We've got an equipment supplier who sells ready-to-fly kit to aerial film and survey crews, and they want a 7-inch FPV quadcopter for long-range filming. They'd take about 150 a year. The crews already own the props (7-inch, three blades, 5 mm bore), the packs (6S lithium, 22.2 V, 3 Ah, 145 x 44 x 38 mm, 450 g, XT90 plug) and the action camera (51 x 47 x 30 mm, 120 g, two 3 mm fingers for an M5 bolt), so it has to take those as they are.

Ready to fly with that camera it should stay under 1.7 kg, and the spinning props have to stay within 450 x 450 mm. I want 12 minutes of hover, and a pull of at least four times its own weight for a few seconds. Any one rotor can reach 25 N, and the frame has to take that. The pilot's view must set anywhere from 20 to 45 degrees up, with the action camera aimed separately. The radio link mustn't drop just because the craft turns. It flies in dry weather, up to 45 °C, and comes down on short grass at up to 1 m/s. Crews fix things in a field: a broken rotor arm has to be changed with hand tools and no soldering, and set-up over USB mustn't mean opening anything.

Aim for about 900 dollars a piece to build, without pack and action camera, and keep tooling under 3,000. We have the usual shop: mills, lathes, a sheet laser and press brake, filament, resin and powder printers, and a welding bench. Outside we can call on moulders, foundries, a spring maker, finishers and a circuit board assembler.

---

## What 12 minutes and 25 N ask for

I estimate 1,440 g ready to fly, or 14.1 N, so each rotor carries 3.5 N in a hover. The pack holds 22.2 V x 3 Ah = 66.6 Wh. An estimated 266 W for 12 minutes takes 53 Wh, four fifths of it.

The frame's main load is 25 N upward at one motor. The second is a landing at 1 m/s, which I put at about 130 N on whatever touches first.

## Where the rotors stand

A propeller sweeps a radius of 88.6 mm. The fuselage is 44 mm wide at its ends, to match the pack. Motors 112 mm from the centreline keep the discs 1.4 mm outside its walls (112 - 88.6 - 22). Lengthways they stand at ±101 mm, which leaves 25 mm between discs. The sweep is 401 x 379 mm.

| Choice | Taken | Rejected | Why it loses |
|---|---|---|---|
| Rotor plan | 224 x 202 mm | 202 mm square | Discs would overlap each fuselage wall by 9.6 mm and blow on it |
| Corner support | Arm and side brace | Arm alone | By its chords, the arm is five to seven times softer sideways than upward |
| Frame | Bolted arms | One piece | One broken arm scraps a 259 x 244 mm print |
| Pack | Under the belly | On the roof | Where it balances the craft, it would cover the transmitter's air outlets |
| Frame process | Powder-printed nylon | Moulding | Sixteen shapes would need moulds, far beyond 3,000 dollars |
| Frame material | PA12 | Carbon sheet | It conducts beside the antennas, and the motor leads would need separate ducts |

## Turning the propellers

Each propeller sits directly on a bought 2807 outrunner of 1,300 rpm/V, with two 6 x 12 x 4 mm bearings, of which the lower takes the thrust. It gives 7.3 N mm per ampere: 0.12 N m at a lasting 16 A and 0.3 N m at 42 A, for 25 N. A hover needs 0.3 x 3.5 / 25 = 0.04 N m, a third of the lasting torque.

Four motors at 42 A would draw 168 A, but the XT90 allows 120 A in bursts. The flight controller holds the sum to that for 5 s, then to 90 A. At 30 A each, the pull is 4 x 25 x 30/42 = 71 N, or 5 times the weight.

## A corner that comes off with its motor wired

The arm is a truss 18 mm deep, 12 mm wide at the root. Its tongue drops into the fuselage and takes two M3 screws. If the arm carried 25 N alone, the moment at the outer screw is 25 x 94.5 = 2,360 N mm. Through the insert hole the tongue is 9 x 11.4 mm, so the stress is 12 MPa, against roughly 45 MPa for printed PA12.

At the motor, the arm's pad lies on the brace's eye, and four screws clamp both between the motor and an aluminium load plate. Sleeves 10 mm long dowel the two prints together and limit how far the screws can crush them. The nylon stack is drawn 10.3 mm thick, so it is gripped unless the two prints together come out 0.3 mm thin; measure them before fitting.

The three motor leads run in a tunnel inside the brace. Their slot in the arm's pad is open at the edge, so the arm leaves without them.

## Closing the fuselage against twist

The centre frame has walls and a 2.4 mm deck. A 2.28 mm aluminium belly plate closes it below, seats 16 frame and cover screws, and carries boards, pack and skids. Four aluminium standoffs lead part of the video transmitter's 8 W into it.

The pack hangs in two straps on rubber pads. In its forward position the centre of mass lies about 7 mm ahead of the rotors' centre. Sliding 450 g aft by 24 mm moves it back 24 x 450/1,440 = 7.5 mm. Two lugs end the travel at 32.7 mm, with both straps still fully on the pack.

## Two cameras on one nose

The pilot's camera sits in a cradle on trunnions between two cheeks. Two M3 screws in curved slots clamp the tilt, and the slot ends stop it at 15 and 50 degrees. A block between the cradle's ears takes the clamping force, so the camera isn't squeezed. The action camera hangs below on its own M5 hinge.

## Skids below pack and camera

Without legs, the craft would land on the action camera's rear edge and the pack. With the pilot's view at 27 degrees and the action camera at 37, the tilt clamp should hold about 200 N there, but the camera's hinge, at an estimated 2 N m and 20 mm, slips near 100 N, less than a landing's 130 N. Steeper settings lower both. A stone could also pierce the pack and set it on fire.

So the craft stands on two printed skids under the hub's sides. At its lowest setting the action camera hangs 69 mm below the arms' underside, and the pack in its straps 45 mm; the skids reach down 85 mm. The six screws that hold the braces are 5 mm longer and hold the skids too. The pair adds about 60 g and covers about 1% of each rotor's disc.

The hardest case is 130 N on one skid's end while it slides sideways. With friction at half the load, 65 N bends runner and strut over 56 mm. Their section moduli add up to 118 mm³, so that is 65 x 56 / 118 = 31 MPa. The upright load adds 3 MPa in the strut, which makes 34 MPa, against roughly 45. Two ribs brace each skid's seat, which alone would see 65 x 80 / 162 = 32 MPa through its screw holes.

## Links, power and wires

A dipole hears little along its own axis. Two receiver dipoles, each 30 degrees off the long axis to opposite sides, never point their deaf ends the same way. Two video antennas stand at the tail.

Power runs from the XT90 through two 10 AWG wires to the speed controller. The belly plate's rear edge is notched 2.5 mm deep, to stay clear of the live solder cups. The flight controller's plugs differ in their number of ways, so they can't be swapped. A port of 8 x 24 mm in the right flank reaches USB socket, boot button and lamp.

## Pieces and how they are made

| Pieces | Material | Process | What it asks of the shape |
|---|---|---|---|
| Centre frame, 4 arms, 2 side braces | PA12 | Powder printing | Openings that let powder out of bay and tunnels; 0.2 mm gaps at joints |
| Top cover, 2 flanks, 2 cheeks | PA12 | Powder printing | Cover and flanks top down, for a smooth outer face |
| Cradle, tilt block, 2 pivot caps, tail holder, 2 dipole holders, 2 skids | PA12 | Powder printing | Cradle and skids on their sides, so layers run along fingers and runners |
| Belly plate | Aluminium 5052-H32 | Laser cut, tumbled, anodised | Flat; no edge that chafes a strap |
| 4 motor load plates | Aluminium 5052-H32 | Laser cut, tumbled | Same 2.28 mm sheet |
| 2 battery pads | EPDM rubber | Laser cut | Self-adhesive sheet |
| Speed and flight controllers | FR4 | Etched and assembled outside | 30.5 mm hole pattern, on silicone dampers |

Powder printing needs no supports, which would be hard to clear from the tunnels and truss windows. Motors, pilot's camera, radios, antennas, connectors and fasteners are bought.

## Assembly and service

1. Fit the centre frame's inserts. With the frame on its back, fit power socket and wires, then the braces.
2. Lay on the belly plate with transmitter, pads and straps, then screw it down through the skids.
3. Fit each arm, then its motor, load plate and screws; then the dipole holders.
4. Fit and solder the speed controller and capacitor; add flight controller and receiver.
5. Fit tail and nose, plug in every lead from above, then close flanks and cover.
6. Add the action camera, video antennas, pack and propellers.

To change an arm, take off pack and cover. At the front, unscrew the nose and draw it forward; at the rear, take off the tail holder, and the dipole holder, which covers a motor screw. Nose and tail holder overhang the arms' tongues. Then undo two frame and four motor screws.

## Check against the brief

- **Customer's props, pack and camera:** met. The shaft is 5 mm, the straps close round 44 x 38 mm, the socket is an XT90, and 3.2 mm slots take the camera's 3 mm fingers.
- **Under 1.7 kg:** likely but not shown, at an estimated 1,440 g. Cabling may add up to 100 g, which makes 1,540 g, only 9% under, before the longer skids and guard plate that landing calls for; to be weighed.
- **Props within 450 x 450 mm:** met, 401 x 379 mm.
- **12 minutes' hover:** to be tested; 266 W is an estimate for 1,440 g. Power grows with weight to the power of 1.5, so with 100 g of cabling it would be 266 x (1,540/1,440)^1.5 = 294 W. In 12 minutes that takes 59 Wh, 88% of the pack. At 1,700 g it would take 68 Wh, more than the pack holds. If the test falls short, the frame must get lighter.
- **Four times its weight:** 5 times by calculation at 1,440 g, but only 71/16.7 = 4.3 times at 1.7 kg; to be tested with cabling.
- **25 N at a rotor:** 12 MPa at the arm's root; the complete corner is to be tested. I estimate the motor pads' own frequencies at 80 to 90 Hz. The rotors pass these on the way to a hover at about 130 Hz. The shaking there is to be measured before release; if it is strong, the rotors must be balanced more finely, as slightly thicker chords would bring these frequencies nearer to the hover's.
- **Pilot's view 20 to 45 degrees:** met, 15 to 50. The action camera aims separately.
- **Link holds in turns:** to be tested.
- **45 °C:** to be tested in flight. Under load in still air at 45 °C, I expect the speed controller's chips to pass their 125 °C limit, so it mustn't be run hard on a bench. A sensor beside each motor's bridge reports their temperature. From 105 °C, 20 below the limit, the flight controller lowers the current of all four motors together, but never below 10 A each. That still pulls 4 x 25 x 10/42 = 24 N, 1.7 times the weight, enough to land. Whether 105 °C is early enough is to be found by test before release; if not, the limit must set in at a lower temperature, or the chips need a heat sink.
- **Landing at 1 m/s:** not shown for hot days. The skids see 34 MPa against roughly 45, but that is nylon's strength at room temperature. Its strength at 45 °C has to be found, and the 7 mm runners and struts thickened if it is too low; then to be tested on short grass before any craft goes to a crew, and the skids watched for humming in the hover. More than 11 degrees nose down, the action camera can still touch first and lose its aim. A stone over 40 mm high still reaches the pack, and could pierce it and set it on fire. Both stay open: the skids must reach further forward, and the pack needs a guard plate beneath, which isn't in the model yet.
- **Arm changed without soldering:** met if the spare arm comes with its two inserts and four sleeves fitted, though the nose or the tail holder must be unscrewed first. A broken side brace does need its motor leads unsoldered.
- **USB without opening:** met; the 8 x 24 mm port passes a plug of 6.5 x 12.35 mm.
- **900 dollars, tooling under 3,000:** not costed. Printing without moulds, one aluminium sheet for two parts and bought motors serve it. A priced parts list is due before release, as are the printer's hours for 150 craft a year, or 3,150 prints.

There is no fuse, because a blown one would drop the craft. The XT90 plug is the only isolator.

design.py (build123d, millimetres) builds the pieces and their assembly, and ends with product, the parts list, where each made piece names the folder of its shop programs. Its other words: bodies: what moves as one, the first standing still; joins: how the copies of a body hold; joints: a tree, each at 0 in the pose drawn; holds_by: the pair that keeps a setting, or hand, or load; stops: copies that meet at the end of a range; cables: drawn only; order: each copy with the way it comes from, and how far; show: about six seconds of the product at work; in_place: wound, tied or threaded where it sits; yearly: how many are made in a year; spec: the ratings, loads, sizes and flows of such a product; drives: what moves each axis; balances: it walks, flies, swims or balances. Part 1 of 2:

FILE: design.py
"""7-inch FPV quadcopter with a printed truss frame. The nose points to -y, the aircraft's left is +x.

Frame pieces are built about the airframe's datum: amid the rotors, on the underside of the arms.
"""

import math
from functools import cache

from build123d import *


# Airframe
LIFT = 85  # the datum above the floor, on which the skids stand
MOTOR_X, MOTOR_Y = 112, 101
DEPTH = 18  # of arms, braces and centre frame
GAP = 0.2  # between prints that go into each other
LEAD_IN, EDGE = 0.5, 0.8  # chamfers: on what goes into another piece, and along the frame's edges
M2_CLEAR, M3_CLEAR, M3_COARSE = 2.4, 3.4, 3.6  # ISO 273; coarse where screws far apart join two prints
M2_SINK, M3_SINK = 4.4, 6.2  # counterbores
INSERT_D, INSERT_L, LONG_INSERT_L = 4, 4, 5.7  # M3 heat-set inserts
PLATE_T = 2.28  # of the aluminium plates
PEG_D, PEG_L = 4, 2  # they locate one piece on another

# Arms and braces
PAD_R, PAD_RISE = 17.5, 3.5  # the pad's underside rises toward the tip
ARM_INNER, ARM_OUTER = [(22, 92.5), (75.3, 102.7)], [(110, 118.5), (22, 104.7)]
CROTCH, CROTCH_R = (79, 82), 21  # the round between arm and brace
CROTCH_SEAM = 86
ROOT_R = 6  # the round between arm and fuselage
ARM_TRUSS, BRACE_TRUSS, WINDOW_R = (2.8, 2.2), (3.6, 2.8), 1  # chords and diagonals; the windows' corners
ARM_BAYS = [(26, 41), (44, 60), (63, 79), (82, 93)]
ROOT_X, ROOT_Y, ROOT_Z = 3, (92, 105), 6.6  # the arm's tongue
ROOT_SCREWS = [(11.5, 100.5), (17.5, 96.5)]
EYE_R, EYE_TOP, EYE_VENT = 14.8, 13, 9.6  # the brace's eye under the motor pad
NECK = [(0, 0), (0, -7.5), (19.5, -7.5), (19.5, 7.5), (12, 13)]  # wider on the side of the dipole holder's insert
BRACE_OUTER = [(79, 0), (81, 22), (87, 41), (97, 58), (109.5, 73.5), (124, 89)]
BRACE_INNER = [(95, 68.4), (80.3, 51.5), (56.7, 24.5)]
BRACE_WINDOWS = [[(60.5, -8.5), (74, 0), (60.5, 8.5)], [(64, 12), (74.5, 9), (78, 33)], [(64, -12), (78, -33), (74.5, -9)]]
BRACE_HEADING = 50  # of its truss, from the hub to the pad
BRACE_TIP = 3.5  # along the dipole holder's seat: beside the pad the brace ends square, 1.6 thick, not in a feather edge
BRACE_BAYS = [(5, 19), (22, 36), (39, 53), (56, 68)]
WAIST_BAYS = [(1.3, 17), (-1.3, -17)]
TONGUE_X, TONGUE_W, TONGUE_H = 43, 46, 12  # the brace's tongue is as wide as the hub's side
TONGUE_SCREWS, TONGUE_PEG = [(49, -19), (46.5, 0), (49, 19)], (52.5, 0)
TUNNEL = [(55, 13.5), (60.5, 17.6), (72, 33), (84.4, 48.3), (91.9, 58), (99.7, 68), (106.3, 79.7)]  # for the motor leads
TUNNEL_MOUTH = [(42, 7), (51, 7.5), (56.7, 11.3), (53.4, 15.7), (42, 15.5)]  # through the tongue
TUNNEL_W, TUNNEL_Z = 5.6, (4.3, 12.6)
LEAD_ANGLE, LEAD_SLOT = 255, 7.6  # where the leads leave the motor
SLEEVE_D, SLEEVE_L = 6, 10  # aluminium sleeves dowel the arm to the brace, and keep the motor screws from crushing the nylon
SQUEEZE = 0.3  # pad and eye together are this much thicker than a sleeve is long, so that the screws, at 0.3 N m, always clamp them
PLATE_Z, PLATE_W = DEPTH - SLEEVE_L - SQUEEZE, 7.6  # motor load plate
LUG_R, LUG_L, LUG_H = 12.8, 4, 1.2  # three lugs stand in the notches of the motor's base

# Skids: they reach 16 below the action camera's deepest setting
SKID = [(-69, -LIFT), (69, -LIFT), (75, 6 - LIFT), (23, -PLATE_T), (-23, -PLATE_T), (-75, 6 - LIFT)]
SKID_WINDOWS = [[(-7, -78), (7, -78), (7, -11), (-7, -11)], [(13, -78), (65, -78), (20, -11), (13, -11)], [(-65, -78), (-13, -78), (-13, -11), (-20, -11)]]
SKID_X, SKID_SEAT_X, SKID_SEAT_T = (55, 62), 42, 5  # the web stands outside the screws, clear of the key
SKID_RIBS, SKID_RIB_T, SKID_RIB_END = (-10, 10), 4, -50  # between the screws

# Centre frame and belly plate
HALF_W, HALF_L, HUB_X = 22, 114, 56.5
HULL = [(HALF_W, -HALF_L), (HALF_W, -70), (30, -51), (HUB_X, -23), (HUB_X, 23), (HALF_W, 59.5), (HALF_W, HALF_L)]
WALL, HUB_WALL, BAY_L = 3.5, 7, 88.5
# The bay leaves the necks and the hub's sides thick
BAY = [(13.5, -BAY_L), (13.5, -68), (30, -51), (HUB_X - HUB_WALL, -51), (HUB_X - HUB_WALL, 56), (HALF_W, 56), (16, 62), (16, BAY_L)]
# Deck and belly plate close the fuselage to a box against twist; the boards go in through the hatch
DECK_T, HATCH = 2.4, [(22, -35), (34.5, -25), (34.5, 25), (13.5, 32), (13.5, 55), (16, 58), (16, BAY_L)]
BELLY_L, END_DROP = 106.5, 4  # the plate lies between the frame's deeper ends
BELLY_NOTCH = [(10.5, BELLY_L), (8, BELLY_L - 2.5)]  # keeps the plate clear of the power socket's live solder cups
BELLY_PEGS = [(0, -98), (0, 98)]
BELLY_WINDOW = [(21, 5), (38, 5), (41, 22), (35, 28), (27.5, 28), (27.5, 16), (21, 16)]
BELLY_VENTS = [(0, 20, 34), (-57, 20, 24), (-82, 20, 12)]  # place, width and length
FLANK_SCREWS = [(29, -34.5), (29, 38)]
POSTS = [(14.5, -72), (17.8, 54)]  # the cover's posts
BOSS_D, BOSS_SINK, BOSS_PLAY, SOCKET_D = 7.4, 1, 0.8, 10.4  # the covers' bosses stand in sockets of the frame
CHIN_L, CHIN_H, HORN_Y, HORN_TOP = 8, 5, (-116, -107), 28.2  # the cheeks are screwed to chin and horns
INLET, INLET_D = (49, -31, 9), 8
OUTLET = (66, 10)  # behind the flank's vents
STRAP_Y, STRAP_W, STRAP_T = (-28.5, 41), 16, 1  # both lie well on the battery over all of its travel
STOP_X, STOP_L, STOP_DROP = (11, 18), 5, 12  # two lugs end the battery's travel aft

# Top cover, as rows of y, height, half width at the top and half width at the foot of the skirt
COVER = [(-101, 33, 15, 19.5), (-30, 40, 20.5, 21.2), (30, 40, 20.5, 21.2), (HALF_L - GAP, 30, 18, 20.5)]
ROOF, SKIRT, BEVEL = 2.2, 1.4, 1.6
LOUVRES, LOUVRE_W, LOUVRE_L = (44.5, 59.5, 74.5, 88.5), 28, 12
ROOF_END = 102
SLIT = [(12, -36), (6.5, -41), (4, -68)]
SIDE_WINDOW = [(33, 33), (42, 26), (66, 25), (60, 30.5)]

# Flanks
FLANK = [(HALF_W, -74), (25, -66), (36, -43), (HUB_X, -16.5), (HUB_X, 17), (28, 44), (HALF_W, 44)]
FLANK_WALL, SCOOP_WALL, FLANK_TOP, RAIL_TOP, SCOOP_END = 1.4, 3.2, 25.6, 27.4, 82
VENTS = [((62, 7), (74, 16.5)), ((62, 2.5), (73, 11.5)), ((62, 12), (77, 20))]
PORT_W, PORT_Y = 8, (-7, 17)  # in the right flank, over USB socket, boot button and lamp; a USB-C plug is 12.35 x 6.5 at most

# Nose
CHEEK_X, CHEEK_T = 12, 3.4
CHEEK = [(-HALF_L, -5.5), (-135, -5.5), (-147, 6), (-147.5, 20), (-142, 28.5), (-114, 31.5), (-101.4, 32), (-101.4, 26), (-106, 25), (-106, DEPTH), (-HALF_L, DEPTH)]
EAR, EAR_FLARE = [(-116, 31.2), (-108, 27), (-101.4, 26), (-101.4, 32), (-114, 31.5)], 2.6
CHEEK_SCREWS, CHEEK_SINK = [(-111.5, 23), (-118, 0.5)], 1
PIVOT, TILT, TILT_RANGE = (-134, 17), 27, (15, 50)
TRUNNION_D, CAP_AF, CAP_X = 8, 14, 14.8
CAP_T, CAP_SEAT, CAP_RECESS, CAP_PLAY = 2.2, 1.2, 16.8, 0.3
CLAMP_R, CLAMP_ANGLE = 13.5, 12  # the screws that clamp the tilt lie behind the pivot, this far below the camera's axis
CLAMP_D, WASHER_T = 9, 0.8  # of the cradle's ears and the large washers
HINGE_DROP, ACTION_TILT = 28, 37
FINGER_R, FINGER_T, FINGER_PITCH, FINGERS_W = 7.5, 3, 6.3, 18  # action camera mount: 3 mm fingers, 15 across, M5
HINGE_SEAT = 6.8  # of the hinge bolt's head and of its nut
HINGE_NUT_AF, HINGE_NUT_H, NUT_BOSS_D, NUT_LIP = 8, 4.7, 12, 0.8  # the nut snaps into a boss, behind a lip
CAMERA_W, CAMERA_BACK = 19, 8.5  # micro FPV camera, M2 in each side
CAMERA_LEAD, CAMERA_ROOM = (CAMERA_BACK, 4.5), CAMERA_W + GAP
ACTION_W, ACTION_H, ACTION_D, ACTION_FRONT, ACTION_NECK = 51, 47, 30, 13, 9

# Tail and antennas
ANTENNA, ANTENNA_RISE, ANTENNA_SPLAY, ANTENNA_L = (5.8, 130, 21.5), 51, 6, 130
SMA_D, SMA_HOLE, SMA_WALL = 6.35, 6.5, 3  # SMA bulkhead, 1/4-36
TAIL_SCREW, TAIL_SEAT = (16.5, 13.5), 4.5
XT90_W, XT90_H, XT90_L, XT90_PITCH, XT90_CUP = 21, 10.3, 21, 11, 7  # XT90 cable plug
WAIST, WAIST_DEPTH = (2, 6), 0.8  # its finger groove, in which the tail holder's fork holds it
WIRE_D, WIRE_Z = 5.4, 2.8  # 10 AWG; the wires run straight from the solder cups
FORK_X, FORK_L, FORK_SCREW = 18.5, 8, (14.5, WIRE_Z)
DIPOLE, DIPOLE_ANGLE, DIPOLE_L, DIPOLE_D = (115.5, 103.5, -3.2), 30, 146, 4.2
CLIP, CLIP_HEADING, CLIP_SCREW = (116, 80.5), 46, (3, 6)  # where the dipole holder meets the brace
CLIP_PEG = (-4, 6)
CLIP_D, CLIP_BORE, CLIP_SPAN = 7.6, 3.9, (2, 22)  # a closed tube squeezes half of the dipole's soft sleeve

# Motor 2807: four M3 on a 19 mm circle
BELL_R, SEAT_Z, SHAFT_TOP, MOTOR_BOLTS = 16.6, 21.5, 35.5, 19  # two full threads stand out of the propeller's lock nut
BASE_T, BASE_NOTCH, TUBE_R, STATOR_R, STACK = 3.5, 8.6, 7, 14, (7.5, 14.5)
BEARING_Z, BEARING_W, BEARING_R, SHAFT_R = (1.5, 11.5), 4, 6, 3
TEETH, MAGNETS, AIR_GAP, RING_T = 12, 14, 0.25, 0.9

# Propeller 7 x 3.5 x 3, as rows of radius, leading edge (ahead, up), trailing edge (ahead, up) and thickness
HUB_R, HUB_H = 6.5, 7
BLADE = [(4, 3.8, 2.2, -3.8, -2.2, 2.6), (12, 6, 3, -8.8, -3.2, 2.8), (22, 7.2, 3.4, -13.8, -4.2, 2.5), (33, 7.7, 3.5, -15.8, -4.6, 2.2),
         (43, 7.6, 3.3, -14.6, -3.4, 2), (53, 7.3, 3, -12.2, -1.9, 1.8), (66, 6.4, 2.6, -10.6, -1, 1.5), (79, 5, 2, -8.5, -0.4, 1.1),
         (85.5, 3.9, 1.6, -6.9, -0.2, 0.8), (88.5, 1.6, 1, -4, 0.1, 0.5)]
# Corner: side, end, angle of the first blade, and sense (1 is anticlockwise from above)
ROTORS = {"rear left": (1, 1, 30, 1), "front right": (-1, -1, -1, 1), "front left": (1, -1, 61, -1), "rear right": (-1, 1, 30, -1)}

# Electrics
STACK_PITCH, STACK_HOLE, BOARD_T = 30.5, 4, 1.6  # 30.5 mm flight stack
ESC_W, ESC_L, FC_W, BOARD_R = 62, 52, 41, 3
FC_WING, USB_X, BUTTON_Y, LAMP_Y = 12.5, -28, 10, 14.5  # the flight controller reaches out under the right flank's port
VIDEO_X, PLUG_PITCH = 5, 1  # the middle of the video lead's four cores, in ways 1 to 4 of a six-way JST SH socket
NUT_H, DAMPER_FLANGE = 2.4, 3
DAMPER_H = 2 * DAMPER_FLANGE + BOARD_T
ESC_Z = NUT_H + DAMPER_FLANGE
FC_Z = ESC_Z + DAMPER_H
PHASE_X, PHASE_Y = 28.9, (3.3, 9.9, 16.5)  # the speed controller's motor pads
POWER_PAD, CAP_LEG, CAP_HOLE = (8.5, 23.2), 2.5, 1  # its battery pads; half the capacitor's pitch, and the holes for its legs
PHASE_HOLE, POWER_HOLE = 1.4, 3.4  # for 18 and 10 AWG
CAP_D, CAP_L, CAP_Y, CAP_Z = 12.5, 20, 32, 11
SADDLE_Y, SADDLE_W, SADDLE_L, SADDLE_Z, TIE_Z = 46, 7, 8, (1.3, 5.4), 2.7  # the capacitor is tied to it
RIB_Y, RIB_H, RIB_WIRE = (52.4, 55.4), 13, (6.5, 3.8)  # it carries the saddle, and holds the power wires down
TIE_W, TIE_T = 2.5, 1
VTX_Y, VTX_W, VTX_PITCH, VTX_Z, VTX_H = 71, 27, 20, 10, 13  # 20 mm video unit, M2; its fins stand above the walls, under the louvres
RECEIVER_Y = -56
BATTERY_W, BATTERY_H, BATTERY_L, BATTERY_NOSE, PAD_T = 44, 38, 145, -71, 4  # slid 24 aft in its straps, it balances the action camera
BATTERY_TOP = -PLATE_T - PAD_T

UP = (Align.CENTER, Align.CENTER, Align.MIN)
CUT = Mode.SUBTRACT
SIDES = (1, -1)


def polar(r, angle, about=(0, 0)):
    return about[0] + r * math.cos(math.radians(angle)), about[1] + r * math.sin(math.radians(angle))


def both_sides(points):
    return [(s * x, y) for s in SIDES for x, y in points]


def four_corners(points):
    return [(x, e * y) for e in SIDES for x, y in both_sides(points)]


def symmetric(half):
    return half + [(-x, y) for x, y in reversed(half)]


def outline(points, radius=0, grow=0):
    """A polygon, grown or shrunk, with round corners."""
    with BuildSketch() as sketch:
        Polygon(*points, align=None)
        if grow:
            offset(amount=grow, kind=Kind.INTERSECTION)
        if radius:
            fillet(sketch.vertices(), radius)
    return sketch.sketch


def prism(sketch, start, end, plane=Plane.XY, mode=Mode.ADD):
    """Extrudes a sketch between two heights over a plane."""
    return extrude(plane.offset(start) * sketch, amount=end - start, dir=plane.z_dir, mode=mode)


def block(xs, ys, zs, mode=Mode.ADD):
    with Locations((sum(xs) / 2, sum(ys) / 2, sum(zs) / 2)):
        Box(*(abs(b - a) for a, b in (xs, ys, zs)), mode=mode)


def rounds(places, d, start, end, plane=Plane.XY, mode=Mode.ADD):
    """Round bosses, or holes, between two heights over a plane."""
    with Locations(plane.offset(min(start, end))), Locations(*places):
        Cylinder(d / 2, abs(end - start), align=UP, mode=mode)


def hexagons(places, across, turn=0):
    with BuildSketch() as sketch:
        with Locations(*places):
            RegularPolygon(across / 2, 6, major_radius=False, rotation=turn)
    return sketch.sketch


def rounded_box(w, h, radius, at=(0, 0)):
    with BuildSketch() as sketch:
        with Locations(at):
            RectangleRounded(w, h, radius)
    return sketch.sketch


def spigot(sketch, start, end, plane=Plane.XY, lead=LEAD_IN):
    """A prism to be added to a piece, with a chamfer at its end."""
    with BuildPart() as part:
        prism(sketch, *sorted((start, end)), plane)
        chamfer(part.faces().sort_by(Axis(plane.origin, plane.z_dir))[-1 if end > start else 0].edges(), lead)
    return part.part


def bores(places, d, mouth, end, plane=Plane.XY, lead=LEAD_IN):
    """Holes with a lead-in at their mouth."""
    rounds(places, d, mouth, end, plane, CUT)
    radii = (d / 2 + lead, d / 2) if end > mouth else (d / 2, d / 2 + lead)
    with Locations(plane.offset(mouth if end > mouth else mouth - lead)), Locations(*places):
        Cone(*radii, lead, align=UP, mode=CUT)


def insert_holes(places, mouth, end, plane=Plane.XY, length=INSERT_L):
    """The insert stops on a step, and the screw's tip and the melt go on past it."""
    bores(places, INSERT_D, mouth, mouth + math.copysign(length, end - mouth), plane, 0.3)
    rounds(places, M3_CLEAR, mouth, end, plane, CUT)


def circles(places, d):
    with BuildSketch() as sketch:
        with Locations(*places):
            Circle(d / 2)
    return sketch.sketch


def upright(at, heading):
    """The upright plane through a point whose x runs along the heading."""
    return Plane((*at[:2], 0), (*polar(1, heading), 0), (*polar(1, heading - 90), 0))


def facet(a, b, c, inset=0):
    """Cuts away all that lies outside the plane through three points, anticlockwise from outside."""
    a, b, c = map(Vector, (a, b, c))
    split(bisect_by=Plane(a, z_dir=(b - a).cross(c - a)).offset(-inset), keep=Keep.BOTTOM)


def truss(bays, chord, diagonal, falling=True):
    """Two triangular windows a bay; the diagonals fall and rise in turn."""
    low, high = chord, DEPTH - chord
    with BuildSketch() as windows:
        for k, (a, b) in enumerate(bays):
            if (k % 2 == 0) != falling:
                a, b = b, a
            slant = math.hypot(b - a, high - low) * diagonal / 2
            run, rise = math.copysign(slant / (high - low), b - a), slant / abs(b - a)
            add(outline([(a + run, high), (b, high), (b, low + rise)], WINDOW_R))
            add(outline([(a, high - rise), (a, low), (b - run, low)], WINDOW_R))
    return windows.sketch


def mirrored(piece):
    with BuildPart() as other:
        add(piece)
        mirror(about=Plane.YZ, mode=Mode.REPLACE)
    return other.part


MOTOR = (MOTOR_X, MOTOR_Y)
MOTOR_SCREWS = [polar(MOTOR_BOLTS / 2, LEAD_ANGLE + 45 + 90 * k, MOTOR) for k in range(4)]
LEAD_PLANE = Plane((*MOTOR, 0), (*polar(1, LEAD_ANGLE), 0), (0, 0, 1))
SOCKET_PLANE = Plane((0, HALF_L, WIRE_Z), (1, 0, 0), (0, 1, 0))
ACROSS, ALONG = Plane.YZ, Plane.XZ  # heights over ALONG run toward the nose
STACK_SCREWS = four_corners([(STACK_PITCH / 2, STACK_PITCH / 2)])
VTX_SCREWS = [(x, VTX_Y + y) for x, y in four_corners([(VTX_PITCH / 2, VTX_PITCH / 2)])]
CAP_HOLES = both_sides([(CAP_LEG, POWER_PAD[1])])
CLAMP = polar(CLAMP_R, -CLAMP_ANGLE)
ARM_SCREWS = [(s * x, e * y) for s, e, _, _ in ROTORS.values() for x, y in ROOT_SCREWS]
BRACE_SCREWS = both_sides(TONGUE_SCREWS)
LONG_SCREWS = both_sides(FLANK_SCREWS) + both_sides(POSTS)


# Printed frame

def arm_plan(grow=0):
    with BuildSketch() as plan:
        Polygon(*ARM_INNER, (CROTCH[0], CROTCH_SEAM), (MOTOR_X, CROTCH_SEAM), *ARM_OUTER, align=None)
        with Locations(MOTOR):
            Circle(PAD_R)
        with Locations(CROTCH):
            Circle(CROTCH_R, mode=CUT)
        if grow:
            offset(amount=grow)
    return plan.sketch


def root_round():
    """Blends the arm's inner side into the fuselage."""
    x, y = ARM_INNER[0]
    slope = math.atan2(ARM_INNER[1][1] - y, ARM_INNER[1][0] - x)
    reach = ROOT_R + 1.2
    centre = (x + reach, y + reach * math.tan(slope) - ROOT_R / math.cos(slope))
    with BuildSketch() as plan:
        Polygon((x, centre[1]), centre, polar(ROOT_R + 1, 90 + math.degrees(slope), centre), (x, y + 1), align=None)
        with Locations(centre):
            Circle(ROOT_R, mode=CUT)
    return plan.sketch


def break_edges(piece, keep=lambda edge: True):
    """Chamfers the rims of the top face."""
    chamfer([edge for edge in piece.faces().sort_by(Axis.Z)[-1].edges() if keep(edge)], EDGE)


def eye_plan(grow=0):
    with BuildSketch() as plan:
        Circle(EYE_R + grow)
        add(outline(NECK, grow=grow))
    return plan.sketch


def cross_plan(width):
    with BuildSketch() as plan:
        for turn in (45, -45):
            SlotCenterToCenter(MOTOR_BOLTS, width, rotation=turn)
        fillet([v for v in plan.vertices() if math.hypot(v.X, v.Y) < width], 2)
    return plan.sketch


@cache
def make_arm_a():
    """The rear left and front right arm."""
    with BuildPart() as arm:
        prism(arm_plan() + root_round(), 0, DEPTH)
        block((HALF_W - 1, HALF_W + GAP), (0, MOTOR_Y + PAD_R), (0, DEPTH), CUT)
        break_edges(arm, lambda edge: edge.center().X > HALF_W + 2 and edge.center().Y > CROTCH_SEAM + 1)
        add(spigot(outline([(ROOT_X, ROOT_Y[0]), (HALF_W + 1, ROOT_Y[0]), (HALF_W + 1, ROOT_Y[1]), (ROOT_X, ROOT_Y[1])]), DEPTH, ROOT_Z))
        facet((96, 0, 0), (96, 1, 0), (MOTOR_X + PAD_R, 0, PAD_RISE))
        prism(truss(ARM_BAYS, *ARM_TRUSS), -MOTOR_Y - PAD_R - 1, -CROTCH_SEAM, ALONG, CUT)
        prism(eye_plan(GAP), 0, EYE_TOP, LEAD_PLANE, CUT)
        # The lead slot is open, so that the arm comes off with the motor still wired
        prism(rounded_box(12, LEAD_SLOT, 1.5, (15.8, 0)), EYE_TOP, DEPTH, LEAD_PLANE, CUT)
        rounds([MOTOR], EYE_VENT, EYE_TOP, DEPTH, mode=CUT)  # clears the shaft's clip
        bores(MOTOR_SCREWS, SLEEVE_D - 0.1, DEPTH, EYE_TOP, lead=0.3)
        for turn in (90, 180, 270):
            add(spigot(rounded_box(LUG_L, BASE_NOTCH - 2 * GAP, 1, (LUG_R, 0)).rotate(Axis.Z, turn), DEPTH, DEPTH + LUG_H, LEAD_PLANE))
        insert_holes(ROOT_SCREWS, DEPTH, ROOT_Z, length=LONG_INSERT_L)
    return arm.part


def make_arm_b():
    return mirrored(make_arm_a())


def brace_plan():
    with BuildSketch() as plan:
        with BuildLine():
            Spline(*[(x, -y) for x, y in BRACE_OUTER[:0:-1]], *BRACE_OUTER)
            inner = [BRACE_OUTER[-1], MOTOR, (CROTCH[0] + CROTCH_R - 2, CROTCH_SEAM + 1), *BRACE_INNER]
            Polyline(*inner, *[(x, -y) for x, y in reversed(inner)])
        make_face()
        with Locations(CROTCH, (CROTCH[0], -CROTCH[1])):
            Circle(CROTCH_R, mode=CUT)
        add(arm_plan(GAP), mode=CUT)
        add(arm_plan(GAP).mirror(Plane.XZ), mode=CUT)
        for window in BRACE_WINDOWS:
            add(outline(window, 0.9), mode=CUT)
    return plan.sketch


def tunnel_plan():
    with BuildSketch() as plan:
        with BuildLine():
            Spline(*TUNNEL)
            offset(amount=TUNNEL_W / 2, side=Side.BOTH)
        make_face()
    return plan.sketch


def tongue_plan(grow=0):
    return outline([(TONGUE_X, -TONGUE_W / 2), (HUB_X + 1, -TONGUE_W / 2), (HUB_X + 1, TONGUE_W / 2), (TONGUE_X, TONGUE_W / 2)], grow=grow)


@cache
def make_side_brace():
    """Ties two motor pads to the hub, and carries their leads."""
    seat = upright(CLIP, CLIP_HEADING)
    with BuildPart() as brace:
        prism(brace_plan(), 0, DEPTH)
        break_edges(brace, lambda edge: edge.center().X > HUB_X + 1 and abs(edge.center().Y) < CROTCH_SEAM - 3)
        prism(truss(WAIST_BAYS[:1], *BRACE_TRUSS) + truss(WAIST_BAYS[1:], *BRACE_TRUSS), 73.5, 84, ACROSS, CUT)
        add(spigot(tongue_plan(), 0, TONGUE_H))
        split(bisect_by=Plane.XZ, keep=Keep.BOTTOM)  # the rear half, mirrored below
        tip = [(BRACE_TIP, EYE_TOP - LEAD_IN), (PAD_R, EYE_TOP - LEAD_IN), (PAD_R, DEPTH), (BRACE_TIP, DEPTH)]
        prism(outline(tip), -3, 2, seat, CUT)
        add(spigot(eye_plan(), 0, EYE_TOP, LEAD_PLANE))
        bar = upright(TUNNEL[1], BRACE_HEADING)
        prism(truss(BRACE_BAYS[:1], *BRACE_TRUSS), -9, 9, bar, CUT)
        prism(truss(BRACE_BAYS[1:], *BRACE_TRUSS, False), -12, 14, bar, CUT)
        prism(tunnel_plan() + outline(TUNNEL_MOUTH), *TUNNEL_Z, mode=CUT)
        prism(rounded_box(12, LEAD_SLOT, 1.5, (15.8, 0)), TUNNEL_Z[0], EYE_TOP, LEAD_PLANE, CUT)
        prism(cross_plan(PLATE_W + 2 * GAP), 0, PLATE_Z, LEAD_PLANE, CUT)
        rounds([MOTOR], EYE_VENT, PLATE_Z, EYE_TOP, mode=CUT)
        bores(MOTOR_SCREWS, SLEEVE_D + GAP, EYE_TOP, PLATE_Z, lead=0.3)
        rounds([TUNNEL[-1]], 3.6, 0, TUNNEL_Z[0], mode=CUT)  # for the dipole's lead
        prism(rounded_box(24, 30, 1, (4, 3)), 0, 2, seat, CUT)  # the dipole holder's seat
        insert_holes([CLIP_SCREW], 0, -INSERT_L - 1, seat)
        bores([CLIP_PEG], PEG_D + GAP, 0, -PEG_L - GAP, seat, 0.3)
        mirror(about=Plane.XZ)
        rounds(TONGUE_SCREWS, M3_COARSE, 0, TONGUE_H, mode=CUT)
        add(spigot(circles([TONGUE_PEG], PEG_D), TONGUE_H, TONGUE_H + PEG_L))
    return brace.part


def make_skid():
    """Carries the craft on the ground. It is alike fore and aft, so that one shape serves both sides."""
    under, root = -PLATE_T - SKID_SEAT_T, SKID_X[0] + 1
    with BuildPart() as skid:
        prism(outline(SKID), *SKID_X, ACROSS)
        for window in SKID_WINDOWS:
            prism(outline(window, 2), *SKID_X, ACROSS, CUT)
        block((SKID_SEAT_X, root), (-TONGUE_W / 2, TONGUE_W / 2), (under, -PLATE_T))
        for y in SKID_RIBS:
            rib = outline([(SKID_SEAT_X, under), (SKID_X[0], SKID_RIB_END), (root, SKID_RIB_END), (root, under + 1), (SKID_SEAT_X, under + 1)])
            prism(rib, y - SKID_RIB_T / 2, y + SKID_RIB_T / 2, ALONG)
        rounds(TONGUE_SCREWS, M3_COARSE, under, -PLATE_T, mode=CUT)
    return skid.part


def hull_plan(grow=0):
    with BuildSketch() as plan:
        add(outline(symmetric(HULL), grow=grow))
        fillet([v for v in plan.vertices() if abs(v.Y) > BAY_L], 3.5)
    return plan.sketch


def wire_arch(x, z):
    """Open below: the wire is laid in before the belly plate goes on."""
    with BuildSketch() as arch:
        with Locations((x, 0), (-x, 0)):
            SlotOverall(2 * z + WIRE_D + GAP, WIRE_D + 2 * GAP, rotation=90)
    return arch.sketch


def make_centre_frame():
    """The fuselage's walls and deck, with a socket for each arm and brace. Its inside is."""
    with BuildPart() as frame:
        prism(hull_plan(), -END_DROP, DEPTH)
        block((-HUB_X, HUB_X), (-BELLY_L - GAP, BELLY_L + GAP), (-END_DROP, 0), CUT)
        prism(hull_plan(-WALL) & outline(symmetric(BAY), 1), 0, DEPTH - DECK_T, mode=CUT)
        prism(outline(symmetric(HATCH), 1), 0, DEPTH, mode=CUT)
        prism(hull_plan() - rounded_box(2 * TONGUE_X, 3 * HALF_L, 1), TONGUE_H, DEPTH)  # a beam over each brace's tongue, from wall to wall
        for s in SIDES:
            block((s * TONGUE_X, s * HUB_X), (-TONGUE_W / 2 - GAP, TONGUE_W / 2 + GAP), (0, TONGUE_H), CUT)
            for e in SIDES:
                block((s * (ROOT_X - GAP), s * HALF_W), (e * (ROOT_Y[0] - GAP), e * (ROOT_Y[1] + GAP)), (ROOT_Z, DEPTH), CUT)
            for x, y in FLANK_SCREWS:
                block((s * (x - 1), s * (x + 1)), (y, math.copysign(50.5, y)), (0, DEPTH))
            bores([(0, INLET[2])], INLET_D, 0, -9, upright((s * INLET[0], INLET[1]), s * 46.6), EDGE)
            rounds([(0, INLET[2])], INLET_D + 2 * EDGE, 0, 1, upright((s * INLET[0], INLET[1]), s * 46.6), CUT)
        rounds([OUTLET], INLET_D, -HALF_W, HALF_W, ACROSS, CUT)
        rounds(LONG_SCREWS, BOSS_D, 0, DEPTH)
        rounds(LONG_SCREWS, SOCKET_D, DEPTH - DECK_T - BOSS_SINK, DEPTH)
        rounds(LONG_SCREWS, BOSS_D + BOSS_PLAY, DEPTH - BOSS_SINK, DEPTH, mode=CUT)
        # The rib behind the capacitor, and its saddle
        block((-25.5, 25.5), RIB_Y, (0, RIB_H))
        prism(wire_arch(*RIB_WIRE), -RIB_Y[1], -RIB_Y[0], ALONG, CUT)
        block((-SADDLE_W / 2, SADDLE_W / 2), (SADDLE_Y - SADDLE_L / 2, RIB_Y[0]), SADDLE_Z)
        block((-SADDLE_W / 2, SADDLE_W / 2), (SADDLE_Y - TIE_W / 2 - 0.5, SADDLE_Y + TIE_W / 2 + 0.5), (0, TIE_Z), CUT)
        rounds([(0, CAP_Z)], CAP_D + GAP, -RIB_Y[0], -CAP_Y, ALONG, CUT)
        rounds(ARM_SCREWS, M3_CLEAR, 0, DEPTH, mode=CUT)
        rounds(LONG_SCREWS, 3 + BOSS_PLAY, 0, DEPTH, mode=CUT)
        insert_holes(BRACE_SCREWS, DEPTH, TONGUE_H, length=INSERT_L)
        bores(both_sides([TONGUE_PEG]), PEG_D + 2 * GAP, TONGUE_H, TONGUE_H + PEG_L + GAP, lead=0.3)
        for peg in BELLY_PEGS:
            add(spigot(circles([peg], PEG_D), 0, -PEG_L))
        # Nose: chin and horns, between which the camera's lead lies; the chin clears the cradle's swing
        add(spigot(rounded_box(2 * CHEEK_X, CHIN_H + END_DROP, 0.6, (0, (CHIN_H - END_DROP) / 2)), HALF_L, HALF_L + CHIN_L, ALONG))
        rounds([PIVOT], 2 * CLAMP_R + CLAMP_D + 1, -CHEEK_X, CHEEK_X, ACROSS, CUT)
        add(spigot(rounded_box(2 * CHEEK_X, HORN_TOP - DEPTH + 1, 0.6, (0, (HORN_TOP + DEPTH - 1) / 2)), -HORN_Y[1], -HORN_Y[0], ALONG))
        block((-3, 3), HORN_Y, (DEPTH, HORN_TOP), CUT)
        block((-3, 3), (HORN_Y[0], -HALF_L), (CHIN_H, DEPTH), CUT)
        for s in SIDES:
            insert_holes(CHEEK_SCREWS, s * CHEEK_X, s * (CHEEK_X - 7), ACROSS, LONG_INSERT_L)
        # Tail: the ways for the power wires and the pigtails, the room for the solder cups, the sill under the socket, and the battery's stops
        prism(wire_arch(XT90_PITCH / 2, WIRE_Z), -BELLY_L - GAP, -BAY_L, ALONG, CUT)
        prism(rounded_box(XT90_PITCH + 7.4, 7.4, 3, (0, WIRE_Z)), -HALF_L, -BELLY_L + GAP, ALONG, CUT)
        block((-1.6, 1.6), (BAY_L, HALF_L), (12, DEPTH), CUT)
        block((-XT90_W / 2, XT90_W / 2), (HALF_L, HALF_L + FORK_L), (-END_DROP, WIRE_Z - XT90_H / 2))
        for s in SIDES:
            add(spigot(rounded_box(STOP_X[1] - STOP_X[0], STOP_L, 1.5, (s * sum(STOP_X) / 2, BELLY_L + GAP + STOP_L / 2)), -END_DROP, -STOP_DROP, lead=1))
        insert_holes(both_sides([TAIL_SCREW, FORK_SCREW]), -HALF_L, -HALF_L + 7, ALONG, LONG_INSERT_L)
    return frame.part


def roof_height(y):
    """Of the cover's top; the end facets run on."""
    k = sum(y > row[0] for row in COVER[1:-1])
    (y0, z0, *_), (y1, z1, *_) = COVER[k:k + 2]
    return z0 + (z1 - z0) * (y - y0) / (y1 - y0)


def cover_section(y, top, half, foot):
    eave = top - BEVEL - 1.2
    side = [(foot - SKIRT, DEPTH), (foot, DEPTH), (half - 1.4, eave), (half, eave), (half, top - BEVEL), (half - BEVEL, top)]
    under = [(half - 1.4 - SKIRT, top - ROOF)]
    return ALONG.offset(-y) * outline(under + side + [(-x, z) for x, z in reversed(under + side)])


def make_top_cover():
    front, rear = COVER[0][0], COVER[-1][0]
    with BuildPart() as cover:
        loft([cover_section(*row) for row in COVER], ruled=True)
        # The tongue between the cheeks, with its lip, lies over the frame's horns
        under = HORN_TOP + GAP
        tongue = [(front + 1, roof_height(front + 1)), (-121, roof_height(-121)), (-121.5, 29.8), (-126, 29.4), (-126, under),
                  (HORN_Y[1], under), (HORN_Y[1] + 2, roof_height(HORN_Y[1] + 2) - ROOF), (front + 1, roof_height(front + 1) - ROOF)]
        prism(outline(tongue), -CHEEK_X + GAP, CHEEK_X - GAP, ACROSS)
        for s in SIDES:
            prism(outline([(s * x, y) for x, y in SLIT], 0.5), 30, 41, mode=CUT)
        for y in LOUVRES:
            z, end = roof_height(y), y + LOUVRE_L
            ramp = [(y, z + 1), (y, z - ROOF - 1), (y + 3.5, z - ROOF - 1), (y + 3.5, roof_height(y + 3.5) - 1.3), (end, roof_height(end) + 0.1)]
            prism(outline(ramp), -LOUVRE_W / 2, LOUVRE_W / 2, ACROSS, CUT)
        block((-LOUVRE_W / 2, LOUVRE_W / 2), (ROOF_END, rear), (DEPTH, 40), CUT)
        prism(outline(SIDE_WINDOW, 1), -HALF_W, HALF_W, ACROSS, CUT)
        for e in SIDES:
            block((-HALF_W, HALF_W), (e * ROOT_Y[0], e * ROOT_Y[1]), (DEPTH, DEPTH + 0.5), CUT)  # clears the tips of the arms' screws
        for x, y in both_sides(POSTS):
            add(spigot(circles([(x, y)], BOSS_D), 25.2, DEPTH - BOSS_SINK))
            rounds([(x - math.copysign(1, x), y)], 4.4, 25.2, roof_height(y) - 1.6)
        insert_holes(both_sides(POSTS), DEPTH - BOSS_SINK, DEPTH + 5.6)
    return cover.part


def flank_wing(inset=0):
    with BuildPart() as wing:
        prism(outline(FLANK, grow=-inset), DEPTH, RAIL_TOP)
        facet((28, 0, FLANK_TOP), (HUB_X, 0, 24), (HUB_X, 1, 24), inset)
        facet((HUB_X, -13, 24), (27, -37, FLANK_TOP), (36, -43, 21), inset)
    return wing.part


def flank_scoop(inset=0):
    with BuildPart() as scoop:
        block((HALF_W - inset, 40), (34 + inset, SCOOP_END - inset), (-inset, FLANK_TOP - inset))
        facet((23.6, 80, 21), (32, 42, 20), (32.5, 63, 0), inset)
        facet((23.6, 80, 23), (26, 44, FLANK_TOP), (32, 42, 20), inset)
        facet((32.5, 66, 0), (23.6, SCOOP_END, 0), (23.6, SCOOP_END, 21), inset)
    return scoop.part


@cache
def make_flank_left():
    """The lid of the hub, with a rail along the cover and a vented scoop behind."""
    with BuildPart() as roots:  # the bosses run up into the roof
        rounds(FLANK_SCREWS, BOSS_D, 23, RAIL_TOP)
        add(flank_wing(FLANK_WALL / 2), mode=Mode.INTERSECT)
    with BuildPart() as flank:
        add(flank_scoop())
        add(flank_scoop(SCOOP_WALL), mode=CUT)
        prism(hull_plan(GAP), -1, DEPTH, mode=CUT)
        add(flank_wing())
        rail = [(HALF_W, DEPTH), (HALF_W, RAIL_TOP), (HALF_W + 1.2, RAIL_TOP), (HALF_W + 4.6, FLANK_TOP - 0.6), (HALF_W + 4.6, DEPTH)]
        nose = [(HALF_W, DEPTH), (HALF_W, 24), (HALF_W + 0.6, 24), (HALF_W + 1.2, 22), (HALF_W + 1.2, DEPTH)]
        loft([ALONG.offset(-y) * outline(section) for y, section in ((FLANK[0][1], nose), (-40, rail), (FLANK[-1][1], rail))], ruled=True)
        add(flank_wing(FLANK_WALL), mode=CUT)
        for a, b in VENTS:
            prism(outline([a, b, (b[0], b[1] + 1.8), (a[0], a[1] + 1.8)]), HALF_W + 2, 40, ACROSS, CUT)
        split(bisect_by=ACROSS.offset(HALF_W + GAP))
        add(roots.part)
        for screw in FLANK_SCREWS:
            add(spigot(circles([screw], BOSS_D), 24, DEPTH - BOSS_SINK))
        insert_holes(FLANK_SCREWS, DEPTH - BOSS_SINK, DEPTH + 5.3)
    return flank.part


def make_flank_right():
    with BuildPart() as flank:
        add(mirrored(make_flank_left()))
        prism(rounded_box(PORT_W, PORT_Y[1] - PORT_Y[0], 2, (USB_X, sum(PORT_Y) / 2)), DEPTH, RAIL_TOP, mode=CUT)
    return flank.part


def tilt_slot():
    """Its ends stop the clamp screw."""
    play = math.degrees(GAP / CLAMP_R)
    with BuildSketch() as slot:
        with BuildLine(mode=Mode.PRIVATE) as path:
            CenterArc(PIVOT, CLAMP_R, -CLAMP_ANGLE - TILT_RANGE[1] + play, TILT_RANGE[1] - TILT_RANGE[0] - 2 * play)
        SlotArc(path.edge(), M3_CLEAR)
    return slot.sketch


@cache
def make_cheek_left():
    """Its rear edge and its step lie on the frame."""
    outer = CHEEK_X + CHEEK_T
    with BuildPart() as cheek:
        prism(outline(CHEEK), CHEEK_X, outer, ACROSS)
        chamfer([e for e in cheek.faces().sort_by(Axis.X)[-1].edges() if e.center().Y < -115], 1)
        prism(outline(EAR), outer - 1, outer + EAR_FLARE, ACROSS)
        prism(outline([(outer, EAR[0][0]), (outer + EAR_FLARE, EAR[0][0]), (outer + EAR_FLARE, EAR[1][0])]), DEPTH, 40, mode=CUT)  # it flares aft
        rounds([PIVOT], CAP_RECESS, CAP_X - CAP_PLAY, outer, ACROSS, CUT)
        bores([PIVOT], TRUNNION_D + GAP, CHEEK_X, outer, ACROSS, 0.3)
        prism(tilt_slot(), CHEEK_X, outer, ACROSS, CUT)
        rounds([(-135, 2), (-123.5, 23.5)], 2.4, CHEEK_X, outer, ACROSS, CUT)
        prism(outline([(-128.5, -0.5), (-122.5, -2), (-122.5, 4)], 0.6), CHEEK_X, outer, ACROSS, CUT)
        rounds(CHEEK_SCREWS, M3_CLEAR, CHEEK_X, outer, ACROSS, CUT)
        rounds(CHEEK_SCREWS, M3_SINK, outer - CHEEK_SINK, outer + 3, ACROSS, CUT)
    return cheek.part


def make_cheek_right():
    return mirrored(make_cheek_left())


def make_pivot_cap():
    """Seats on the trunnion's end under the camera's screw, and turns with it in the cheek's recess."""
    with BuildPart() as cap:
        prism(hexagons([(0, 0)], CAP_AF), 0, CAP_T)
        chamfer(cap.faces().sort_by(Axis.Z)[-1].edges(), 0.6)
        rounds([(0, 0)], M2_CLEAR, 0, CAP_T, mode=CUT)
        rounds([(0, 0)], M2_SINK, CAP_SEAT, CAP_T, mode=CUT)
    return cap.part


def finger_plan(root, centre):
    with BuildSketch() as plan:
        with Locations((0, centre)):
            Circle(FINGER_R)
        with Locations((0, (root + centre) / 2)):
            Rectangle(2 * FINGER_R, abs(root - centre))
    return plan.sketch


def make_camera_cradle():
    """About its pivot, looking toward -y. Holds the pilot's camera, and carries the action camera below."""
    half, heel, hinge = CAMERA_ROOM / 2, -HINGE_DROP + FINGER_R + 4.5, [(0, -HINGE_DROP)]
    lip = HINGE_SEAT + HINGE_NUT_H + 0.1
    with BuildPart() as cradle:
        side = [(-9.5, -11), (-9.5, 3), (-4, 11), (7.5, 11), polar(CLAMP_D / 2, 38, CLAMP), polar(CLAMP_D / 2, -30, CLAMP), (13.2, -12), (FINGER_R, -14),
                (FINGER_R, heel), (-FINGER_R, heel)]
        prism(outline(side) + circles([CLAMP], CLAMP_D), -CHEEK_X, CHEEK_X, ACROSS)
        block((-half, half), (-3, CLAMP_R + CLAMP_D), (-half, half), CUT)
        prism(rounded_box(13, 13, 2.5), 0, 10, ALONG, CUT)  # the lens looks out here
        block((-6.5, 6.5), (-10, -6), (3, 9), CUT)
        prism(finger_plan(heel, -HINGE_DROP), -FINGERS_W / 2, FINGERS_W / 2, ACROSS)
        for s in SIDES:
            x = s * FINGER_PITCH / 2
            block((x - (FINGER_T + GAP) / 2, x + (FINGER_T + GAP) / 2), (-10, 10), (heel - 0.5, -40), CUT)
            add(spigot(circles([(0, 0)], TRUNNION_D), s * CHEEK_X, s * CAP_X, ACROSS, 0.3))
        rounds([(0, 0)], M2_CLEAR, -CAP_X, CAP_X, ACROSS, CUT)
        rounds([CLAMP], M3_CLEAR, -CHEEK_X, CHEEK_X, ACROSS, CUT)
        add(spigot(circles(hinge, NUT_BOSS_D), -FINGERS_W / 2, -lip - NUT_LIP, ACROSS, 0.4))
        rounds(hinge, 5.3, -FINGERS_W, FINGERS_W, ACROSS, CUT)
        rounds(hinge, 10, HINGE_SEAT, FINGERS_W / 2, ACROSS, CUT)
        prism(hexagons(hinge, HINGE_NUT_AF + GAP), -lip, -HINGE_SEAT, ACROSS, CUT)
        bores(hinge, HINGE_NUT_AF + 0.6, -lip - NUT_LIP, -lip, ACROSS, 0.4)  # the lip closes over the nut's corners
    return cradle.part


def make_tilt_block():
    """The nut of the tilt clamp: fills the room between the cradle's ears, and lies on its floor so that it can't turn.."""
    half, front = CAMERA_ROOM / 2, CAMERA_BACK + GAP
    with BuildPart() as nut:
        side = [(front, -half), (13.2, -half), polar(CLAMP_D / 2, -35, CLAMP), polar(CLAMP_D / 2, 90, CLAMP), (front, CLAMP[1] + CLAMP_D / 2)]
        prism(outline(side) + circles([CLAMP], CLAMP_D), -half, half, ACROSS)
        chamfer(nut.faces().sort_by(Axis.Y)[0].edges().filter_by(Axis.Z), LEAD_IN)
        for s in SIDES:
            insert_holes([CLAMP], s * half, 0, ACROSS, LONG_INSERT_L)
    return nut.part


def antenna_plane(side):
    rise, splay = math.radians(ANTENNA_RISE), math.radians(ANTENNA_SPLAY)
    way = Vector(side * math.sin(splay), math.cos(splay) * math.cos(rise), math.cos(splay) * math.sin(rise))
    return Plane((side * ANTENNA[0], *ANTENNA[1:]), Vector(0, -math.sin(rise), math.cos(rise)), way)


def make_tail_holder():
    """Closes the fuselage between the cover's rails, carries the video antennas, and drops with its fork over the power socket."""
    foot, start, sill = 9.8, ROOF_END + GAP, WIRE_Z - XT90_H / 2
    with BuildPart() as tail:
        spine = [(start, roof_height(start) - 0.6), (121, 29), (125.5, 25.5), (133, 19), (133, 16), (126, foot), (HALF_L, foot), (HALF_L, 25), (start, 28)]
        prism(outline(spine), -LOUVRE_W / 2 + GAP, LOUVRE_W / 2 - GAP, ACROSS)
        prism(outline([(HALF_L, foot), (HALF_L, 26), (123, 24.5), (127, 20), (127, 13), (121, foot)]), -HALF_W + 1, HALF_W - 1, ACROSS)
        chamfer(tail.edges().filter_by(Axis.Z).group_by(Axis.X)[0] + tail.edges().filter_by(Axis.Z).group_by(Axis.X)[-1], 1)
        for s in SIDES:
            rounds([(0, 0)], 12.4, -SMA_WALL - 2, 0, antenna_plane(s))
        for s in SIDES:
            rounds([(0, 0)], 10.6, 0, 8, antenna_plane(s), CUT)
            rounds([(0, 0)], SMA_HOLE, -SMA_WALL, 0, antenna_plane(s), CUT)
            prism(hexagons([(0, 0)], 8.3), -SMA_WALL - 2, -SMA_WALL, antenna_plane(s), CUT)  # keeps the jack from turning
        # The ledge that lies on the frame, and the fork with its ribs for the socket's groove
        block((-10, 10), (HALF_L - 3, HALF_L), (DEPTH, 26))
        block((-FORK_X, FORK_X), (HALF_L, HALF_L + FORK_L - 1), (-END_DROP, foot))
        block((-XT90_W / 2 - GAP, XT90_W / 2 + GAP), (HALF_L, HALF_L + FORK_L), (-END_DROP, WIRE_Z + XT90_H / 2 + GAP), CUT)
        for s in SIDES:
            rib = rounded_box(3, WAIST[1] - WAIST[0] - GAP, 0.6, (s * (XT90_W / 2 - WAIST_DEPTH + 1.6), HALF_L + sum(WAIST) / 2))
            add(spigot(rib, foot, sill + GAP))
        # The jacks go in from below, and their pigtails turn forward
        for s in SIDES:
            rounds([(0, 0)], 11.4, -17, -SMA_WALL - 2, antenna_plane(s), CUT)
        block((-9.4, 9.4), (HALF_L, 127), (WIRE_Z, 16), CUT)
        # Two lips close over the groove's upper corners, and keep the socket down on the sill
        for s in SIDES:
            block((s * 8.6, s * (XT90_W / 2 + 1)), (HALF_L + WAIST[0] + GAP / 2, HALF_L + WAIST[1] - GAP / 2), (WIRE_Z + 2, foot + 2))
        prism(xt90_plan(GAP / 2 - WAIST_DEPTH), *WAIST, SOCKET_PLANE, CUT)
        rounds(both_sides([TAIL_SCREW, FORK_SCREW]), M3_CLEAR, -130, -HALF_L, ALONG, CUT)
        rounds(both_sides([TAIL_SCREW, FORK_SCREW]), M3_SINK, -135, -HALF_L - TAIL_SEAT, ALONG, CUT)
    return tail.part


DIPOLE_PLANE = Plane(DIPOLE, (0, 0, 1), (*polar(1, DIPOLE_ANGLE - 90), 0))  # its normal points forward and out


@cache
def make_dipole_holder_left():
    """Screws to the brace's side, and holds the dipole in a tube under the motor pad."""
    seat = upright(CLIP, CLIP_HEADING)
    with BuildPart() as holder:
        plate = outline([(-7.8, 1.5), (7, 1.5), (7, -2.5), (14.4, -2.5), (14.4, 11), (-7.8, 11)], 1.8)
        add(spigot(plate, 0, 3.6, seat))
        rounds([MOTOR], 2 * (PAD_R + GAP), 0, DEPTH, mode=CUT)
        prism(circles([(0, 0)], CLIP_D) & rounded_box(CLIP_D, 9, 0.1, (-DIPOLE[2] - GAP - CLIP_D / 2, 0)), *CLIP_SPAN, DIPOLE_PLANE)
        bores([(0, 0)], CLIP_BORE, CLIP_SPAN[0], 30, DIPOLE_PLANE, 0.3)
        add(spigot(circles([CLIP_PEG], PEG_D), 0, -PEG_L, seat))
        rounds([CLIP_SCREW], M3_CLEAR, 0, 4, seat, CUT)
        rounds([CLIP_SCREW], M3_SINK, 2, 4, seat, CUT)
    return holder.part


def make_dipole_holder_right():
    return mirrored(make_dipole_holder_left())


# Cut from sheet

MOTOR_HOLES = [polar(MOTOR_BOLTS / 2, 45 + 90 * k) for k in range(4)]
PAD_W, PAD_L = 40, 18


def make_belly_plate():
    """Ties the roots together, seats their screws, spreads the transmitter's heat, and carries the boards above and the battery below.."""
    with BuildPart() as belly:
        with BuildSketch():
            add(outline(symmetric([(HALF_W, -BELLY_L), *HULL[1:-1], (HALF_W, BELLY_L), *BELLY_NOTCH]), 2))
            for s in SIDES:
                for e in SIDES:
                    add(outline([(s * x, e * y) for x, y in BELLY_WINDOW], 2), mode=CUT)
            for y, w, length in BELLY_VENTS:
                add(rounded_box(w, length, 3, (0, y)), mode=CUT)
            with Locations(*both_sides([((BATTERY_W + STRAP_T) / 2 + 0.5, y) for y in STRAP_Y])):
                SlotCenterToCenter(STRAP_W, PLATE_T + GAP, rotation=90, mode=CUT)
            add(circles(ARM_SCREWS + BRACE_SCREWS + LONG_SCREWS, M3_COARSE), mode=CUT)
            add(circles(STACK_SCREWS, M3_CLEAR), mode=CUT)
            add(circles(VTX_SCREWS, M2_CLEAR), mode=CUT)
            add(circles(BELLY_PEGS[:1], PEG_D + GAP), mode=CUT)
            with Locations(BELLY_PEGS[1]):
                SlotCenterToCenter(1.5, PEG_D + GAP, rotation=90, mode=CUT)
        extrude(amount=PLATE_T)
    return belly.part


def make_load_plate():
    """The motor screws draw it against the brace's eye, and clamp that to the arm.."""
    with BuildPart() as plate:
        prism(cross_plan(PLATE_W), 0, PLATE_T)
        rounds(MOTOR_HOLES, 3.2, 0, PLATE_T, mode=CUT)
    return plate.part


def make_battery_pad():
    """One under each strap keeps the battery from sliding, and holds it off the screw heads, the vents and the warm plate.."""
    with BuildPart() as pad:
        prism(rounded_box(PAD_W, PAD_L, 4), 0, PAD_T)
    return pad.part


# Boards, bare.

def make_board(w, length, *lead_holes, wing=0):
    with BuildPart() as board:
        prism(rounded_box(w + wing, length, BOARD_R, (-wing / 2, 0)), 0, BOARD_T)
        for places, d in ((STACK_SCREWS, STACK_HOLE), *lead_holes):
            rounds(places, d, 0, BOARD_T, mode=CUT)
    return board.part


def make_speed_controller():
    phases = four_corners([(PHASE_X, y) for y in PHASE_Y])
    return make_board(ESC_W, ESC_L, (CAP_HOLES, CAP_HOLE), (both_sides([POWER_PAD]), POWER_HOLE), (phases, PHASE_HOLE))


def make_flight_controller():
    return make_board(FC_W, FC_W, wing=FC_WING)


# The motor's parts, about its mounting face; the leads leave toward +x

def ring(inner, outer, z0, z1):
    with BuildPart() as piece:
        rounds([(0, 0)], 2 * outer, z0, z1)
        rounds([(0, 0)], 2 * inner, z0, z1, mode=CUT)
    return piece.part

def make_motor_base():
    with BuildPart() as base:
        with BuildSketch():
            Circle(BELL_R - 0.8)
            with PolarLocations(BELL_R - 0.6, 4):
                RectangleRounded(14, BASE_NOTCH, 2.5, mode=CUT)
        extrude(amount=BASE_T)
        rounds([(0, 0)], 2 * TUBE_R, 0, BEARING_Z[1] + BEARING_W)
        rounds([(0, 0)], 2 * BEARING_R - 1.4, 0, SEAT_Z, mode=CUT)
        rounds([(0, 0)], 2 * BEARING_R, 0, BEARING_Z[0] + BEARING_W, mode=CUT)
        rounds([(0, 0)], 2 * BEARING_R, BEARING_Z[1], SEAT_Z, mode=CUT)
        rounds(MOTOR_HOLES, 3, 0, BASE_T, mode=CUT)
    return base.part


@cache
def make_motor_stator():
    with BuildPart() as stator:
        with BuildSketch(Plane.XY.offset(STACK[0])):
            Circle(STATOR_R)
            Circle(STATOR_R - 0.9, mode=CUT)
            with PolarLocations(STATOR_R, TEETH, 180 / TEETH):
                Rectangle(3, 1.6, mode=CUT)
            Circle(TUBE_R + 1.5)
            with PolarLocations(STATOR_R - 3.5, TEETH):
                Rectangle(6, 2.2)
            Circle(TUBE_R, mode=CUT)
        extrude(amount=STACK[1] - STACK[0])
    return stator.part


def make_motor_windings():
    with BuildPart() as coils:
        add(ring(TUBE_R + 1.6, STATOR_R - 1.1, STACK[0] - 2.3, STACK[1] + 2.3))
        fillet(coils.edges().filter_by(GeomType.CIRCLE), 1.2)
        with Locations((0, 0, STACK[0])), PolarLocations(STATOR_R - 2, TEETH, 180 / TEETH):
            Box(5.4, 0.6, 30, mode=CUT)
        add(make_motor_stator(), mode=CUT)
    return coils.part


def make_motor_magnet_ring():
    inner = BELL_R - RING_T
    with BuildPart() as rotor:
        add(ring(STATOR_R + AIR_GAP, inner, STACK[0] - 0.5, STACK[1] + 0.5))
        with Locations((0, 0, STACK[0])), PolarLocations(inner, MAGNETS):
            Box(4, 1.2, 20, mode=CUT)
        add(ring(inner, BELL_R, BASE_T + 0.5, STACK[1] + 1.5))
    return rotor.part


def make_motor_bell():
    rim, hub = STACK[1] + 1.5, BEARING_Z[1] + BEARING_W + 0.1
    with BuildPart() as bell:
        with BuildSketch(Plane.XZ):
            Polygon((SHAFT_R, hub), (3.8, hub), (3.8, 16.5), (HUB_R, 18), (14.5, 17.8), (BELL_R - RING_T, 17), (BELL_R - RING_T, rim), (BELL_R, rim),
                    (BELL_R, 18.4), (15.4, 19.6), (HUB_R + 0.5, 20.6), (HUB_R, SEAT_Z), (SHAFT_R, SEAT_Z), align=None)
        revolve(axis=Axis.Z)
        for k in range(6):
            prism(outline([polar(r, 60 * k + a) for r, a in ((8.2, -14), (14.8, -21), (14.8, 21), (8.2, 14))], 1.2), 17, SEAT_Z, mode=CUT)
    return bell.part


def make_motor_shaft():
    with BuildPart() as shaft:
        rounds([(0, 0)], 2 * SHAFT_R, -0.5, SEAT_Z - 0.3)
        rounds([(0, 0)], 5, SEAT_Z - 0.3, SHAFT_TOP)
        chamfer(shaft.edges().sort_by(Axis.Z)[-1], 0.5)
        add(ring(2, SHAFT_R, 0.45, 1.2), mode=CUT)
    return shaft.part


def make_motor_clip():
    """E-clip DIN 6799 4, under the shim."""
    with BuildPart() as clip:
        add(ring(2, 4.5, 0.5, 1.2))
        prism(outline([(0, 0), polar(8, 50), (8, 0), polar(8, -50)]), 0, 2, mode=CUT)
    return clip.part


def make_motor_shim():
    return ring(SHAFT_R, 3.9, 1.2, BEARING_Z[0])


def make_bearing_inner():
    return ring(SHAFT_R, 3.9, 0, BEARING_W)


def make_bearing_outer():
    """With its balls and shields as one solid"""
    with BuildPart() as bearing:
        add(ring(5.1, BEARING_R, 0, BEARING_W))
        add(ring(3.95, 5.1, 0.25, BEARING_W - 0.25))
    return bearing.part


def aerofoil(r, lead_y, lead_z, trail_y, trail_z, thick):
    lead, trail = Vector(r, lead_y, lead_z + HUB_H / 2), Vector(r, trail_y, trail_z + HUB_H / 2)
    up = (trail - lead).cross(Vector(1, 0, 0)).normalized()

    def skin(way):
        return [lead + (trail - lead) * t + up * thick * (2 * t * (1 - t) + way * f / 2) for t, f in ((0.7, 0.66), (0.3, 1), (0.07, 0.66))]

    top, under = trail + up * 0.15, trail - up * 0.15
    return Face(Wire([Edge.make_spline([top, *skin(1), lead, *skin(-1)[::-1], under], parameters=list(range(9))), Edge.make_line(under, top)]))


@cache
def make_propeller_ccw():
    with BuildPart() as blade:
        loft([aerofoil(*row) for row in BLADE])
    with BuildPart() as propeller:
        Cylinder(HUB_R, HUB_H, align=UP)
        with PolarLocations(0, 3):
            add(blade.part)
        rounds([(0, 0)], 5.05, 0, HUB_H, mode=CUT)
    return propeller.part


def make_propeller_cw():
    with BuildPart() as propeller:
        add(make_propeller_ccw())
        mirror(about=Plane.XZ, mode=Mode.REPLACE)
    return propeller.part


# Other bought units

def make_pilot_camera():
    """About its side screws, looking toward -y."""
    with BuildPart() as camera:
        front = CAMERA_W - CAMERA_BACK
        prism(rounded_box(CAMERA_W, CAMERA_W, 2), -CAMERA_BACK, 3, ALONG)
        rounds([(0, 0)], 12, 3, front, ALONG)
        chamfer(camera.edges().sort_by(Axis.Y)[0], 0.6)
        rounds([(0, 0)], 8, front - 0.4, front, ALONG, CUT)
        for s in SIDES:
            rounds([(0, 0)], 2, s * CAMERA_W / 2, s * 5, ACROSS, CUT)
    return camera.part


ACTION_MID = -ACTION_NECK - ACTION_H / 2
